We need a swivel base for our 8 in milling vise, so that job shops can cut angles without re-clamping the vise each time. It sits between vise and machine table, turns the full circle, locks at any angle and reads to a degree against the index line on the vise. Plan on 1,500 a year. The vise weighs 74 kg. Its foot is flat and round, 270 mm across, with a 30 H7 bore 20 mm deep in the middle. Two open slots for 3/4 in bolts sit opposite each other on a 230 mm circle, and the flange is 38 mm thick there. Supply whatever clamps the vise down.

With the nuts slack, one person should turn it with under 100 N on a 300 mm lever. Locked with no more than 100 N·m on a nut, it must hold a 5 kN cut 100 mm off the axis. Somebody will lean on the spanner, so 200 N·m mustn't break it. Customers have M16 studs and 18 mm T-slots (DIN 650). Slot pitch varies, so use one slot only, and have the scale line up with the table by itself. Keep it within 420 mm along the slot, 400 mm across and 25 kg, with the vise no more than 55 mm off the table and parallel to it within 0.02 mm per 100 mm. Expect flood coolant and chips all day.

We have our own machine shop with grinding and a paint line. Around us are the usual fabricators, forges, foundries, heat treaters, platers, plastics moulders and hardware stockists.

The designer's answer:

**What the cut and the spanner ask**

- Locking: 5 kN × 0.1 m = 500 N·m about the swivel axis.
- Nut pull: with a torque factor of 0.2, 95 N·m on a 3/4 in bolt gives 95 / (0.2 × 0.01905) = 25 kN. At 200 N·m it is 52.5 kN.
- Weight: 74 kg is 730 N, and it has to slide round by hand.
- If the nuts are slack, the centre pivot takes the full 5 kN sideways.

**Holding any angle, all the way round**

| Option | At the brief's limits | Verdict |
|---|---|---|
| Ring of tapped holes on the 230 mm circle | Holes 1.5 diameters apart: about 24, so 15 degree steps | Not any angle |
| One clamp bolt in the centre | 500 N·m at friction 0.1 and 115 mm radius needs 43 kN; 100 N·m on a 3/4 in nut gives 26 kN | Slips |
| Circular T-slot with two T-bolts | 2 × 25 kN × 0.1 × 0.115 m = 575 N·m | Chosen |

The bolts have to get into the slot. A gap in the lips 38 mm long, passed by a 33.3 mm head, spoils 71 mm of travel. That is 36 degrees at 115 mm radius, twice a turn with two bolts. So the lips stay unbroken and the entry goes through the slot's floor. The price is that the bolts are loaded before the base is bolted down.

**The slot, from the bolt outward**

The stock ASME B5.1 bolt has a head 33.3 mm square and 13.5 mm high, and a 76.2 mm shank.

- The mouth is 22 mm wide and the undercut 37 × 17 mm. The head is 46 mm across its corners, so it meets the walls after about 7 degrees and cannot spin.
- Each lip holds 5.1 mm of the head's width when the bolt is central, and 3.7 mm with it hard over, measured on the bolt's centreline.
- The lips are 15 mm thick. Flange 38, washer 3.4 and nut 16.3 then leave 3.5 mm of bolt above the nut.
- Each lip is squeezed between the bolt's head below and the vise's foot above, so it bends only as far as the two loads are offset. Its root is still the weak spot under a hard pull.
- An R2.5 groove is sunk into the wall at each lip root, so the root is rounded and the head still bears flat.

Floor 18, undercut 17 and lip 15 add up to the 50 mm height.

The floor has four windows, 38 mm long. One is 42 mm wide and passes a head. The other three are 20 mm wide, and the heads bridge them. A head that drops into the entry rides out on a 30 degree ramp as the vise turns, with its nut up to 3.5 turns slack.

**Two lands for the vise to turn on**

The vise rests on bare rings either side of the slot mouth, about 271 to 253 mm and 207 to 178 mm in diameter. Turning takes 730 × 0.1 × 0.115 = 8.4 N·m, or 28 N at 300 mm. At friction 0.2 it is 56 N.

**The axis: loose pin or cast spigot**

A spigot cast with the plate would stand 15.5 mm above the lands, in the way of the grinding wheel, and would wear as soft iron. A separate hardened pin lets the lands be ground flat and can be replaced. It is 29.97 mm in diameter, with a head below and a retaining ring above the boss. The boss is 6 mm below the lands, so the ring clears the vise's foot by at least 4 mm, even with the pin pushed up.

At the ring groove, 28.6 mm in diameter, 5 kN with a 13.9 mm lever gives 69,500 / 2,297 = 30 MPa. Five times that, for the groove's sharp corners, is 150 MPa; hardened 42CrMo4 yields above 650 MPa.

**Reading the angle**

The outer land ends at the rim of the vise's foot, and a 45 degree bevel runs down from there, readable from above. It has 360 V-cut ticks: 7.5 mm long, 10 mm at every fifth and 11.5 mm at every tenth. At the land's edge they are 2.4 mm apart and 0.56 mm wide. Without numbers the user would have to count from tick to tick, so each tens tick has its own on the bevel below it, 0 to 350. The figures are about 5 mm high, 0.4 mm deep and read from outside.

**Holding to one table slot**

Two ears in line suit any slot pitch. Their open slots are 20 mm wide with centres 344 mm apart, for M16 studs. Two hardened keys, 286 mm apart, stand 5 mm into the table's slot. Their nominal play, 0.02 mm in the keyway and 0.02 mm in the table's slot, is under 0.01 degree over the 311 mm between outer ends. In an H12 slot, up to 0.18 mm wider, it is about 0.04 degree.

**Coolant and chips**

A round-cornered trough on each side catches what runs off the bevel and drains at the ears. The slot drains through its windows and four channels, 5 mm high, into a relief round the hub that lies over the table slot. Coolant also seeps in under the vise and would stand in the dish round the boss, so four 10 mm holes lead from the dish's floor into the same relief.

**Materials and processes at 1,500 a year**

Sawing the body from steel plate would start with a 380 × 360 × 50 mm blank of 54 kg for a body of about 19 kg. Casting gives the troughs, relief and windows directly.

| Piece | Count | Material | Process | What it asks of the shape |
|---|---|---|---|---|
| Body | 1 | Cast iron GJL-300 | Sand cast with a slot core and a centre core; stress relieved, turned, milled, drilled, engraved, ground, painted | 2 degrees of draft, fillets, windows to carry the slot core, a mouth wide enough for hooked tools |
| Pivot pin | 1 | 42CrMo4 | Turned, hardened, ground | Relief under the head for the wheel |
| Table key | 2 | C45 | Milled, hardened, ground, blackened | Plain block, parallel flanks |
| T-bolt 3/4-10 × 3 in, washer, nut | 2 each | Steel | Bought | Slot made to suit |
| Retaining ring DIN 471, 30 × 1.5 | 1 | Spring steel | Bought | 28.6 × 1.6 mm groove |
| Key screw M6 × 16 | 2 | Steel | Bought | Counterbored keys |
| Flange nut EN 1661, M16 | 2 | Steel | Bought | Flat deck round the ear slots |

Lands, bevel, slot and bore are turned in one holding, so they share an axis. The ticks are cut on a fixture that locates in the keyways, which ties the scale to the table. The numbers are engraved on the same fixture, as one more step. Lands, scale, slot, bore and underside stay bare and oiled.

**Order of assembly**

1. Wash the body and clear the slot of sand.
2. Push the pin up through the bore until its head seats.
3. Spread the ring into the groove above the boss.
4. Lay the keys in their keyways and screw them down.
5. Try both T-bolts round the slot, then pack them with washers, nuts and the two flange nuts beside the base.

**Check against the brief**

- Full circle, any angle: met. The lips are unbroken and there is no stop. Where the vise overhangs the ears, the table studs must end less than 29 mm above the deck to pass under it.
- Reads to a degree: met. There is a tick for every degree and a number at every tenth.
- Turning force under 100 N: met by calculation, 28 to 56 N.
- Holds 500 N·m: 575 N·m on the lands alone at 95 N·m per nut. To be tested, because it rests on friction of 0.1 on oiled iron. The same friction carries only 2 × 25 kN × 0.1 = 5 kN sideways, so a full cut can push the locked vise onto the pin, by up to 0.12 mm. That stays open: the pin needs a closer fit, or you must tell us that the shift is allowed. On the table, 5 kN along the slot needs 25 kN on each stud, or 80 N·m on M16, which the instructions must state.
- Survives 200 N·m: to be tested. I estimate about 150 MPa at the lip roots with the notch included, against the 250 MPa or so that this iron bears. No sum shows that yet. It has to be worked out before release for the 11 mm between the outer lip's groove and the bevel, and for 70 kN, which oiled threads can give. 200 N·m is the most the nuts may be given.
- One 18 mm slot, M16 studs, self-aligning: met.
- 420 × 400 mm: met, 380 × 360 mm.
- Vise within 55 mm of the table: met, 50 mm.
- 25 kg: met. It works out at about 20 kg, and the specification carries 21.8 kg.
- Parallel within 0.02 per 100 mm: to be measured. I ask 0.015 of the grinding.
- Coolant and chips: partly met. The slot, the troughs and the dish round the boss drain. Without its four holes the dish would have to be wiped out with the vise off. Chips in the slot can only be brushed out fully with the base off the table. Would your customers accept that?

Trade-offs I accept:

- The ear slots open to about 24 mm at the deck through draft and edge radius. A plain M16 nut has almost no seat there, so the studs need flange nuts. Two are packed with each base, at some cost, because a plain nut could let the base come loose under a cut. Their flanges, 34.5 mm across, reach about 5 mm past the slot on either side.
- The pin has up to 0.06 mm of play in each of its two bores, so the vise can shift 0.12 mm before it is locked. Fine work needs an indicator, which doesn't cure the shift under a full cut.
- The vise must not be fitted or lifted off with a bolt over the entry, which lies at 145 on the scale; the instructions must say so.
- The slot is only 32 mm deep and curved, so long-necked T-nuts don't fit it.
- The inch bolt, washer and nut sizes and those of the flange nuts are handbook values, to be checked against the supplier's sheet.

design.py (build123d, millimetres) builds the pieces and their assembly, and ends with product, the parts list, where each made piece names the folder of its shop programs. Its other words: bodies: what moves as one, the first standing still; joins: how the copies of a body hold; joints: a tree, each at 0 in the pose drawn; flexible: thin and springy; order: each copy with the way it comes from, and how far; show: about six seconds of the product at work; beside: lies by the product; part_of: the larger machine; carries: the load of its use; yearly: how many are made in a year; spec: the ratings, loads, sizes and flows of such a product.

FILE: design.py
"""Swivel base for an 8 in milling vise, as sold: its T-bolts, washers and nuts lie beside it."""

from math import atan, cos, degrees, radians, sin, tan

from build123d import *


# Plate: two arcs that run into straight flanks, cut off round at the ears
draft = 2
plate_r, ear_r, flank_angle = 180, 190, 45
deck_z, corner_r, spout_r, edge_r, sole_chamfer = 21, 4, 2, 1.5, 1
ear_slot_w, ear_slot_x = 20, 172  # as cast, for M16 table studs with flange nuts
trough_in, trough_out, trough_z, trough_slope, trough_r = 154, 172, 10.5, 15, 4

# Turret: boss, dish, two lands and the bevel of the scale
land_z = 50
boss_r, boss_foot_r, boss_z = 36, 41, 44
dish_r, dish_floor_r, dish_z, blend_r = 89, 81, 39, 4
dish_drain_d, dish_drain_count = 10, 4  # drilled through the dish's floor into the relief
land_r, scale_r, scale_angle = 135.5, 152, 45
scale_z = land_z - (scale_r - land_r) * tan(radians(scale_angle))
ledge_r, ledge_z, ledge_slope = 153, 23.5, 15
tick_count = 360
tick_depth, tick_angle = 0.4, 70
tick_lengths = {10: 11.5, 5: 10, 1: 7.5}  # every tenth, fifth and single degree
number_size, number_at = 7, 17  # figures about 5 high, centred this far down the bevel

# Circular T-slot for ASME B5.1 T-bolts 3/4 in: they slide round under both lips, and its walls keep them from turning
slot_r, mouth_w, lip_t, lip_chamfer = 115, 22, 15, 0.5
room_in, room_out, room_h = 97, 134, 17  # the head room of a DIN 650 T-slot 22; 4 mm of each head stay under each lip
lip_root_r = 2.5  # sunk into the walls, so that the heads bear flat
room_r, lip_z = (room_in + room_out) / 2, land_z - lip_t
floor_z = lip_z - room_h

# Windows in the slot's floor: one lets the bolts in, and their heads bridge the narrow ones
window_l, entry_heading = 38, 145
window_count = 4
entry_w, window_w, window_r = 42, 20, 3
funnel_h, funnel_angle = 10, 30  # leads a head up between the walls
ramp_h, ramp_angle = 6, 30  # lifts a slack bolt out of the entry as the vise turns

# Underside
relief_in, relief_out, relief_z, relief_slope = 32, 86, 20, 10
drain_r, drain_z = 10, 5  # from each window to the relief, which lies over the table's slot
seat_d, seat_z, bore_chamfer = 40, 9, 1  # counterbore for the pin's head

# Pivot pin: 30 f7 for the 30 H7 bores of the body and of the vise's foot
bore_d, pin_play, pin_l, pin_chamfer = 30, 0.03, 57, 1
pin_d = bore_d - pin_play
pin_head_d, pin_head_h, end_float = 36, 6, 0.5
neck_d, neck_w = 29, 2  # grinding relief under the head
groove_d, groove_w = 28.6, 1.6  # DIN 471 groove for a 30 shaft
ring_t, ring_back, ring_tip, ring_heading = 1.5, 3.5, 1.8, 138
lug_h, lug_hole, lug_angle, gap_angle = 5, 2, 15, 12
pin_z = seat_z - end_float
groove_z = boss_z + ring_t - groove_w - pin_z

# Table keys: 18 f7 for a DIN 650 T-slot 18
keyway_w, keyway_z, keyway_x = 18, 5, 128
key_x, key_l, key_h, key_play, key_chamfer = 143, 25, 10, 0.02, 0.5
screw_d, screw_l, screw_head_d, screw_head_h, socket_af, socket_depth = 6, 16, 10, 6, 5, 3.3  # ISO 4762 M6
key_hole_d, key_cbore_d, key_cbore_h, screw_hole_depth = 6.6, 11, 6.5, 19

# Clamping set, 3/4-10 UNC: each nut presses the vise's flange, up to 38 thick, onto the lands
bolt_pull = 25000
bolt_d, bolt_pitch, bolt_l, thread_l, tip_chamfer, root_r = 3 / 4 * IN, IN / 10, 3 * IN, 56, 1.5, 0.8
head_w, head_h, head_corner_r, crown_d, crown_angle = 33.3, 13.5, 1.5, 30, 30
washer_d, washer_bore, washer_t = 37.3, 20.6, 3.4  # ASTM F436
nut_af, nut_h, nut_face_d, nut_crown_angle, nut_lead_in = 28.6, 16.3, 26, 30, 0.5  # ASME B18.2.2

# Flange nuts for the table studs, EN 1661 M16: they bridge the ear slots
stud_d, stud_pitch, stud_nut_af, stud_nut_h, flange_d, flange_t = 16, 2, 24, 16, 34.5, 3

stand_z = key_h - keyway_z
bolt_poses = [(137, -160, 210, 66, 18), (176, -137, 255, 41, 3)]  # x, y, heading, roll, the washer's place on the shank
nut_poses = [(131, -212, 0, 0, 0, 30), (110.9, -212, 9.4, 180, 44, 30)]  # x, y, z, heading, tilt, roll
flange_nut_places = [(40, -210), (0, -210)]

UP = (Align.CENTER, Align.CENTER, Align.MIN)


def slope(height, angle):
    return height * tan(radians(angle))


def tick_step(n):
    return max(step for step in tick_lengths if n % step == 0)


def slot_section(stock=0):
    """Corners (r, z) of the T-slot, with stock left on its faces."""
    mouth, low, high = mouth_w / 2 - stock, floor_z + stock, lip_z - stock
    room = [(room_in + stock, high), (room_in + stock, low), (room_out - stock, low), (room_out - stock, high)]
    chamfered = [(mouth + lip_chamfer, high), (mouth, high + lip_chamfer), (mouth, land_z - lip_chamfer), (mouth + lip_chamfer + 1, land_z + 1)]
    lip = [(mouth, high), (mouth, land_z + stock)] if stock else chamfered
    return room + [(slot_r + w, z) for w, z in lip] + [(slot_r - w, z) for w, z in reversed(lip)]


def make_plate():
    """The cast plate with its ears and coolant troughs."""
    with BuildPart() as plate:
        with BuildSketch() as outline:
            x, y = plate_r * cos(radians(flank_angle)), plate_r * sin(radians(flank_angle))
            with BuildLine():
                Polyline((x, -y), (plate_r**2 / x, 0), (x, y))
                ThreePointArc((x, y), (0, plate_r), (-x, y))
                Polyline((-x, y), (-plate_r**2 / x, 0), (-x, -y))
                ThreePointArc((-x, -y), (0, -plate_r), (x, -y))
            make_face()
            Circle(ear_r, mode=Mode.INTERSECT)
            with PolarLocations(ear_r, 2):
                SlotCenterToCenter(2 * (ear_r - ear_slot_x), ear_slot_w, mode=Mode.SUBTRACT)
            fillet([v for v in outline.vertices() if abs(Vector(v).length - ear_r) < 0.01], corner_r)
        extrude(amount=deck_z, taper=draft)
        with PolarLocations(0, 2):
            add(make_trough(), mode=Mode.SUBTRACT)
        fillet([edge for edge in plate.edges(Select.NEW) if edge.center().Z < deck_z - 0.01], spout_r)
        fillet(plate.edges().group_by(Axis.Z)[-1], edge_r)
    return plate.part


def make_trough():
    """The room of one coolant trough: it follows arc and flanks, and runs out at the ears."""
    lean = slope(deck_z - trough_z, trough_slope)
    with BuildPart() as trough:
        with BuildSketch(Plane.XZ.rotated((0, 0, flank_angle))) as section:
            Polygon((trough_in, deck_z), (trough_in + lean, trough_z), (trough_out - lean, trough_z), (trough_out, deck_z), align=None)
            fillet(section.vertices().group_by(Axis.Y)[0], trough_r)
        flank = extrude(amount=plate_r)
        mirror(flank, Plane.YZ)
        revolve(section.sketch.face(), Axis.Z, 180 - 2 * flank_angle)
    return trough.part


def make_tick(length):
    """The V-cut of one tick, running down the bevel from the land's edge on +x."""
    down = Vector(1, 0, 0).rotate(Axis.Y, scale_angle)
    with BuildPart() as tick:
        with BuildSketch(Plane(Vector(land_r, 0, land_z - tick_depth) + down * length, x_dir=(0, 1, 0), z_dir=(1, 0, 0))):
            Polygon((0, 0), (slope(1, tick_angle / 2), 1), (-slope(1, tick_angle / 2), 1), align=None)
        extrude(amount=length + 1, dir=-down)
    return tick.part


def make_number(n):
    """The room of one number, sunk into the bevel below its tick on +x and read from outside."""
    with BuildPart() as number:
        with BuildSketch():
            Text(str(n), number_size, rotation=90)
        extrude(amount=2 * tick_depth)
    return Pos(land_r, 0, land_z) * Rot(Y=scale_angle) * Pos(number_at, 0, -tick_depth) * number.part


def make_window(sections):
    """One window in the slot's floor, about +x, through sections (z, width, length)."""
    with BuildPart() as window:
        for z, width, length in sections:
            with BuildSketch(Plane.XY.offset(z)) as opening:
                Circle(room_r + width / 2)
                Circle(room_r - width / 2, mode=Mode.SUBTRACT)
                Rectangle(ear_r, length, align=(Align.MIN, Align.CENTER), mode=Mode.INTERSECT)
                fillet(opening.vertices(), window_r)
        loft(ruled=True)
    return window.part


def make_windows(stock=0):
    """The entry, with its ramps and its funnel, and the narrow windows, each in its place."""
    knee_z, top_z = floor_z - ramp_h, floor_z + funnel_h

    def drafted(z, width):
        lean = 2 * slope(z - knee_z, draft)
        return z, width + lean, window_l + lean

    def ramped(z, width):
        return z, width, window_l + 2 * slope(z - knee_z, 90 - ramp_angle)

    entry = make_window([drafted(-stock, entry_w), drafted(knee_z, entry_w), ramped(floor_z, entry_w), ramped(top_z, entry_w - 2 * slope(funnel_h, funnel_angle))])
    narrow = make_window([drafted(-stock, window_w), drafted(top_z, window_w)])
    return [place * (narrow if n else entry) for n, place in enumerate(PolarLocations(0, window_count, entry_heading))]


def make_turret(stock=0):
    """Boss, dish, lands and bevel; stock lies on the faces that are turned."""
    foot_z, rise = deck_z - edge_r, stock / cos(radians(scale_angle))
    dish_flare, boss_flare = (dish_r - dish_floor_r) / (land_z - dish_z), (boss_foot_r - boss_r) / (boss_z - dish_z)
    ledge = [(ledge_r + slope(ledge_z - foot_z, ledge_slope), foot_z), (ledge_r, ledge_z)]
    wall = [(scale_r + slope(scale_z - ledge_z, draft), ledge_z), (scale_r - slope(rise, draft), scale_z + rise)]
    lands = [(land_r, land_z + stock), (dish_r + stock * dish_flare, land_z + stock)]
    dish = [(dish_floor_r, dish_z), (boss_foot_r, dish_z)]
    boss = [(boss_r - stock * boss_flare, boss_z + stock), (0, boss_z + stock)]
    with BuildPart() as turret:
        with BuildSketch(Plane.XZ) as section:
            Polygon((0, foot_z), *ledge, *wall, *lands, *dish, *boss, align=None)
            fillet([v for v in section.vertices() if v.Y == dish_z], blend_r)
        revolve(axis=Axis.Z)
    return turret.part


def make_relief(stock=0):
    """The cast hollow of the underside, between the hub and the T-slot, with the drains that run into it."""
    lean, flare = slope(relief_z, relief_slope), slope(stock, relief_slope)
    with BuildPart() as relief:
        with BuildSketch(Plane.XZ) as section:
            Polygon((relief_in - flare, -stock), (relief_out + flare, -stock),
                    (relief_out - lean, relief_z), (relief_in + lean, relief_z), align=None)
            fillet(section.vertices().group_by(Axis.Y)[-1], blend_r)
        revolve(axis=Axis.Z)
        with Locations((0, 0, drain_z - drain_r)), PolarLocations(relief_out - lean, window_count, entry_heading):
            Cylinder(drain_r, slot_r - relief_out + lean, rotation=(0, 90, 0), align=UP)
        split(bisect_by=Plane.XY.offset(-stock))
    return relief.part


def make_body():
    with BuildPart() as body:
        add(make_plate())
        chamfer(body.faces().sort_by(Axis.Z)[0].edges(), sole_chamfer)
        add(make_turret())
        add(make_relief(), mode=Mode.SUBTRACT)

        with BuildSketch(Plane.XZ):
            Polygon(*slot_section(), align=None)
            with Locations((room_r, lip_z - lip_root_r)):
                SlotCenterToCenter(room_out - room_in, 2 * lip_root_r)
        revolve(axis=Axis.Z, mode=Mode.SUBTRACT)
        add(make_windows(), mode=Mode.SUBTRACT)

        with Locations(Rot(X=180)):
            CounterBoreHole(bore_d / 2, seat_d / 2, seat_z)
        with Locations((0, 0, seat_z)):
            Cone(bore_d / 2 + bore_chamfer, bore_d / 2, bore_chamfer, align=UP, mode=Mode.SUBTRACT)
        with BuildSketch():
            with PolarLocations((keyway_x + ear_slot_x) / 2, 2):
                SlotCenterToCenter(ear_slot_x - keyway_x, keyway_w)
        extrude(amount=keyway_z, mode=Mode.SUBTRACT)
        with PolarLocations(key_x, 2):
            Cylinder(screw_d / 2, keyway_z + screw_hole_depth, align=UP, mode=Mode.SUBTRACT)
        with PolarLocations((boss_foot_r + dish_floor_r) / 2, dish_drain_count):
            Cylinder(dish_drain_d / 2, land_z, align=UP, mode=Mode.SUBTRACT)

        ticks = {step: make_tick(length) for step, length in tick_lengths.items()}
        add([Rot(Z=360 / tick_count * n) * ticks[tick_step(n)] for n in range(tick_count)], mode=Mode.SUBTRACT)
        add([Rot(Z=360 / tick_count * n) * make_number(n) for n in range(0, tick_count, max(tick_lengths))], mode=Mode.SUBTRACT)
    return body.part


def make_pivot_pin():
    """The head's bearing face is at z = 0."""
    with BuildPart() as pin:
        Cylinder(pin_d / 2, pin_l, align=UP)
        with Locations((0, 0, -pin_head_h)):
            Cylinder(pin_head_d / 2, pin_head_h, align=UP)
        rims = pin.edges().filter_by(GeomType.CIRCLE).sort_by(Axis.Z)
        chamfer([rims[0], rims[-1]], pin_chamfer)
        with BuildSketch(Plane.XZ):
            with Locations((neck_d / 2, 0)):
                SlotOverall(pin_d, neck_w, align=Align.MIN)
            with Locations((groove_d / 2, groove_z)):
                Rectangle(pin_d, groove_w, align=Align.MIN)
        revolve(axis=Axis.Z, mode=Mode.SUBTRACT)
    return pin.part


def make_retaining_ring():
    """DIN 471 for a 30 shaft, as it sits in its groove, open toward +x."""
    bore_r = groove_d / 2
    with BuildPart() as ring:
        with BuildSketch():
            with Locations(((ring_tip - ring_back) / 2, 0)):
                Circle(bore_r + (ring_back + ring_tip) / 2)
            with PolarLocations(bore_r, 2, -lug_angle, 2 * lug_angle, endpoint=True):
                SlotCenterToCenter(lug_h, lug_h)
            Circle(bore_r, mode=Mode.SUBTRACT)
            Polygon((0, 0), *[(bore_d, slope(side * bore_d, gap_angle / 2)) for side in (-1, 1)], align=None, mode=Mode.SUBTRACT)
            with PolarLocations(bore_r + lug_h / 2, 2, -lug_angle, 2 * lug_angle, endpoint=True):
                Circle(lug_hole / 2, mode=Mode.SUBTRACT)
        extrude(amount=ring_t)
    return ring.part


def make_table_key():
    """The face that lies on the keyway's floor is at z = 0."""
    with BuildPart() as key:
        Box(key_l, keyway_w - key_play, key_h, align=UP)
        chamfer(key.edges().filter_by(Plane.XY), key_chamfer)
        with Locations((0, 0, key_h)):
            CounterBoreHole(key_hole_d / 2, key_cbore_d / 2, key_cbore_h)
    return key.part


def make_key_screw():
    with BuildPart() as screw:
        Cylinder(screw_head_d / 2, screw_head_h, align=UP)
        with Locations((0, 0, -screw_l)):
            Cylinder(screw_d / 2, screw_l, align=UP)
        with BuildSketch(Plane.XY.offset(screw_head_h)):
            RegularPolygon(socket_af / 2, 6, major_radius=False)
        extrude(amount=-socket_depth, mode=Mode.SUBTRACT)
    return screw.part


def make_t_bolt():
    """The head's bearing face is at z = 0, and the shank points up."""
    with BuildPart() as bolt:
        with BuildSketch():
            RectangleRounded(head_w, head_w, head_corner_r, rotation=45)
        extrude(amount=-head_h)
        with Locations((0, 0, -head_h)):
            Cone(crown_d / 2, crown_d / 2 + slope(head_h, 90 - crown_angle), head_h, align=UP, mode=Mode.INTERSECT)
        Cylinder(bolt_d / 2, bolt_l, align=UP)
        fillet(bolt.edges(Select.LAST).filter_by(GeomType.CIRCLE).sort_by(Axis.Z)[0], root_r)
        chamfer(bolt.edges().sort_by(Axis.Z)[-1], tip_chamfer)
    return bolt.part


def make_washer():
    with BuildPart() as washer:
        Cylinder(washer_d / 2, washer_t, align=UP)
        Hole(washer_bore / 2)
    return washer.part


def make_nut():
    with BuildPart() as nut:
        with BuildSketch():
            RegularPolygon(nut_af / 2, 6, major_radius=False)
        extrude(amount=nut_h)
        for end in (Pos(), Pos(0, 0, nut_h) * Rot(X=180)):
            with Locations(end):
                Cone(nut_face_d / 2, nut_face_d / 2 + slope(nut_h, 90 - nut_crown_angle), nut_h, align=UP, mode=Mode.INTERSECT)
        Hole(bolt_d / 2)
        chamfer(nut.edges(Select.NEW), nut_lead_in)
    return nut.part


def make_flange_nut():
    """The flange's bearing face is at z = 0."""
    with BuildPart() as nut:
        with BuildSketch():
            RegularPolygon(stud_nut_af / 2, 6, major_radius=False)
        extrude(amount=stud_nut_h)
        Cylinder(flange_d / 2, flange_t, align=UP)
        Hole(stud_d / 2)
    return nut.part


def lying(x, y, heading, roll, washer_z):
    play, reach = (washer_bore - bolt_d) / 2, bolt_l - tip_chamfer
    tilt = atan(((washer_d - bolt_d) / 2 - play) / (reach - washer_z - washer_t))
    axis = Pos(x, y, reach * sin(tilt) + bolt_d / 2 * cos(tilt)) * Rot(Z=heading) * Rot(Y=90 + degrees(tilt))
    return axis * Rot(Z=roll), axis * Pos(-play, 0, washer_z)


bolt_places, washer_places = zip(*(lying(*pose) for pose in bolt_poses))

if __name__ == "__main__":
    base = Pos(0, 0, stand_z)
    key_places = [base * Pos(x, 0, keyway_z) * Rot(X=180) for x in (-key_x, key_x)]
    key, screw, bolt, washer, nut = make_table_key(), make_key_screw(), make_t_bolt(), make_washer(), make_nut()
    flange_nut = make_flange_nut()
    assembly = Compound(children=[
        base * make_body(),  # Body-1
        base * Pos(0, 0, pin_z) * make_pivot_pin(),  # Pivot pin-1
        base * Pos(0, 0, boss_z) * Rot(Z=ring_heading) * make_retaining_ring(),  # Retaining ring-1
        *[place * key for place in key_places],  # Table key
        *[place * Pos(0, 0, key_h - key_cbore_h) * screw for place in key_places],  # Key screw
        *[place * bolt for place in bolt_places],  # T-bolt
        *[place * washer for place in washer_places],  # Washer
        *[Pos(x, y, z) * Rot(Z=heading) * Rot(Y=tilt) * Rot(Z=roll) * nut for x, y, z, heading, tilt, roll in nut_poses],  # Nut
        *[Pos(x, y, 0) * flange_nut for x, y in flange_nut_places],  # Flange nut
    ])

product = {
    "name": "Swivel base for an 8 in milling vise",
    "yearly": 1500,
    "pieces": {
        "Body": {"folder": "body", "material": "cast iron GJL-300", "finish": "#5f7482 paint"},
        "Pivot pin": {"folder": "pivot_pin", "material": "alloy steel 42CrMo4", "finish": "steel"},
        "Table key": {"folder": "table_key", "material": "steel C45", "finish": "blackened steel"},
        "T-bolt": {"bought": "ASME B5.1 T-bolt 3/4-10 x 3 in, grade 5", "material": "steel C45", "finish": "blackened steel",
                   "threads": [{"male": True, "d": bolt_d, "pitch": bolt_pitch, "from": [0, 0, bolt_l - thread_l], "to": [0, 0, bolt_l]}]},
        "Retaining ring": {"bought": "DIN 471 retaining ring 30 x 1.5", "material": "spring steel", "finish": "blackened steel", "flexible": True},
        "Key screw": {"bought": "ISO4762 M6x16", "finish": "blackened steel"},
        "Washer": {"bought": "ASTM F436 hardened washer 3/4 in", "material": "steel C45", "finish": "steel"},
        "Nut": {"bought": "ASME B18.2.2 hexagon nut 3/4-10, grade 5", "material": "steel C45", "finish": "blackened steel",
                "threads": [{"male": False, "d": bolt_d, "pitch": bolt_pitch, "from": [0, 0, 0], "to": [0, 0, nut_h]}]},
        "Flange nut": {"bought": "EN 1661 hexagon flange nut M16, class 8", "material": "steel C45", "finish": "blackened steel",
                       "threads": [{"male": False, "d": stud_d, "pitch": stud_pitch, "from": [0, 0, 0], "to": [0, 0, stud_nut_h]}]},
    },
    "bodies": {"base": ["Body-1"], "pivot": ["Pivot pin-1", "Retaining ring-1"]},
    "joins": [["Retaining ring-1", "Pivot pin-1", "snap"]],  # spread with pliers and let into its groove
    # In use the vise turns endlessly on pin and lands, takes both T-bolts round the slot, and is locked by their nuts; without a vise only the pin turns
    "joints": [{"name": "swivel", "type": "hinge", "on": "base", "moves": "pivot", "at": [0, 0, stand_z + land_z], "axis": [0, 0, 1]}],
    "order": [
        {"put": ["Body-1"]},
        {"put": ["Pivot pin-1"], "from": [0, 0, -1], "travel": 80},
        {"put": ["Retaining ring-1"], "from": [0, 0, 1], "travel": 30},
        {"put": ["Table key-1", "Table key-2"], "from": [0, 0, -1], "travel": 20},
        {"put": ["Key screw-1", "Key screw-2"], "from": [0, 0, -1], "travel": 30},
        *[{"group": f"bolt {n}", "steps": [{"put": [f"T-bolt-{n}"]}, {"put": [f"Washer-{n}"], "from": list(place.z_axis.direction), "travel": bolt_l}]}
          for n, place in enumerate(bolt_places, 1)],
        {"put": ["@bolt 2"], "from": [0, 0, 1], "travel": 80},
        {"put": ["@bolt 1"], "from": [0, 0, 1], "travel": 80},
        {"put": ["Nut-1"], "from": [0, 0, 1], "travel": 40},
        {"put": ["Nut-2"], "from": [0, 0, 1], "travel": 40},
        {"put": ["Flange nut-1", "Flange nut-2"], "from": [0, 0, 1], "travel": 40},
    ],
    "show": [{"move": {"swivel": 90}, "seconds": 1.5}, {"move": {"swivel": -90}, "seconds": 2}, {"move": {"swivel": 360}, "seconds": 2.5}],
    "beside": ["T-bolt-1", "T-bolt-2", "Washer-1", "Washer-2", "Nut-1", "Nut-2", "Flange nut-1", "Flange nut-2"],
    "part_of": "milling vise",
    "carries": [{"on": ["Body-1"], "newtons": 730}],  # the vise's weight
    "spec": {
        "size": [2 * ear_r, None, stand_z + pin_z + pin_l],
        "grams": 21800,
        "mates": [["Pivot pin-1", "spigot 30"], ["Body-1", "stud slots 20"], ["Table key-1", "tenon 18"], ["Table key-2", "tenon 18"],
                  ["T-bolt-1", "3/4-10"], ["T-bolt-2", "3/4-10"], ["Flange nut-1", "M16"], ["Flange nut-2", "M16"]],
        "loads": [{"on": "Pivot pin-1", "newtons": 5000, "way": [0, 1, 0], "at": [0, 0, stand_z + (land_z + pin_z + pin_l) / 2]},
                  *[{"on": "Body-1", "newtons": bolt_pull / 2, "way": [0, 0, 1], "at": [0, slot_r + side * (mouth_w + head_w) / 4, stand_z + lip_z]}
                    for side in (-1, 1)]],  # a bolt's head under the two lips
    },
}
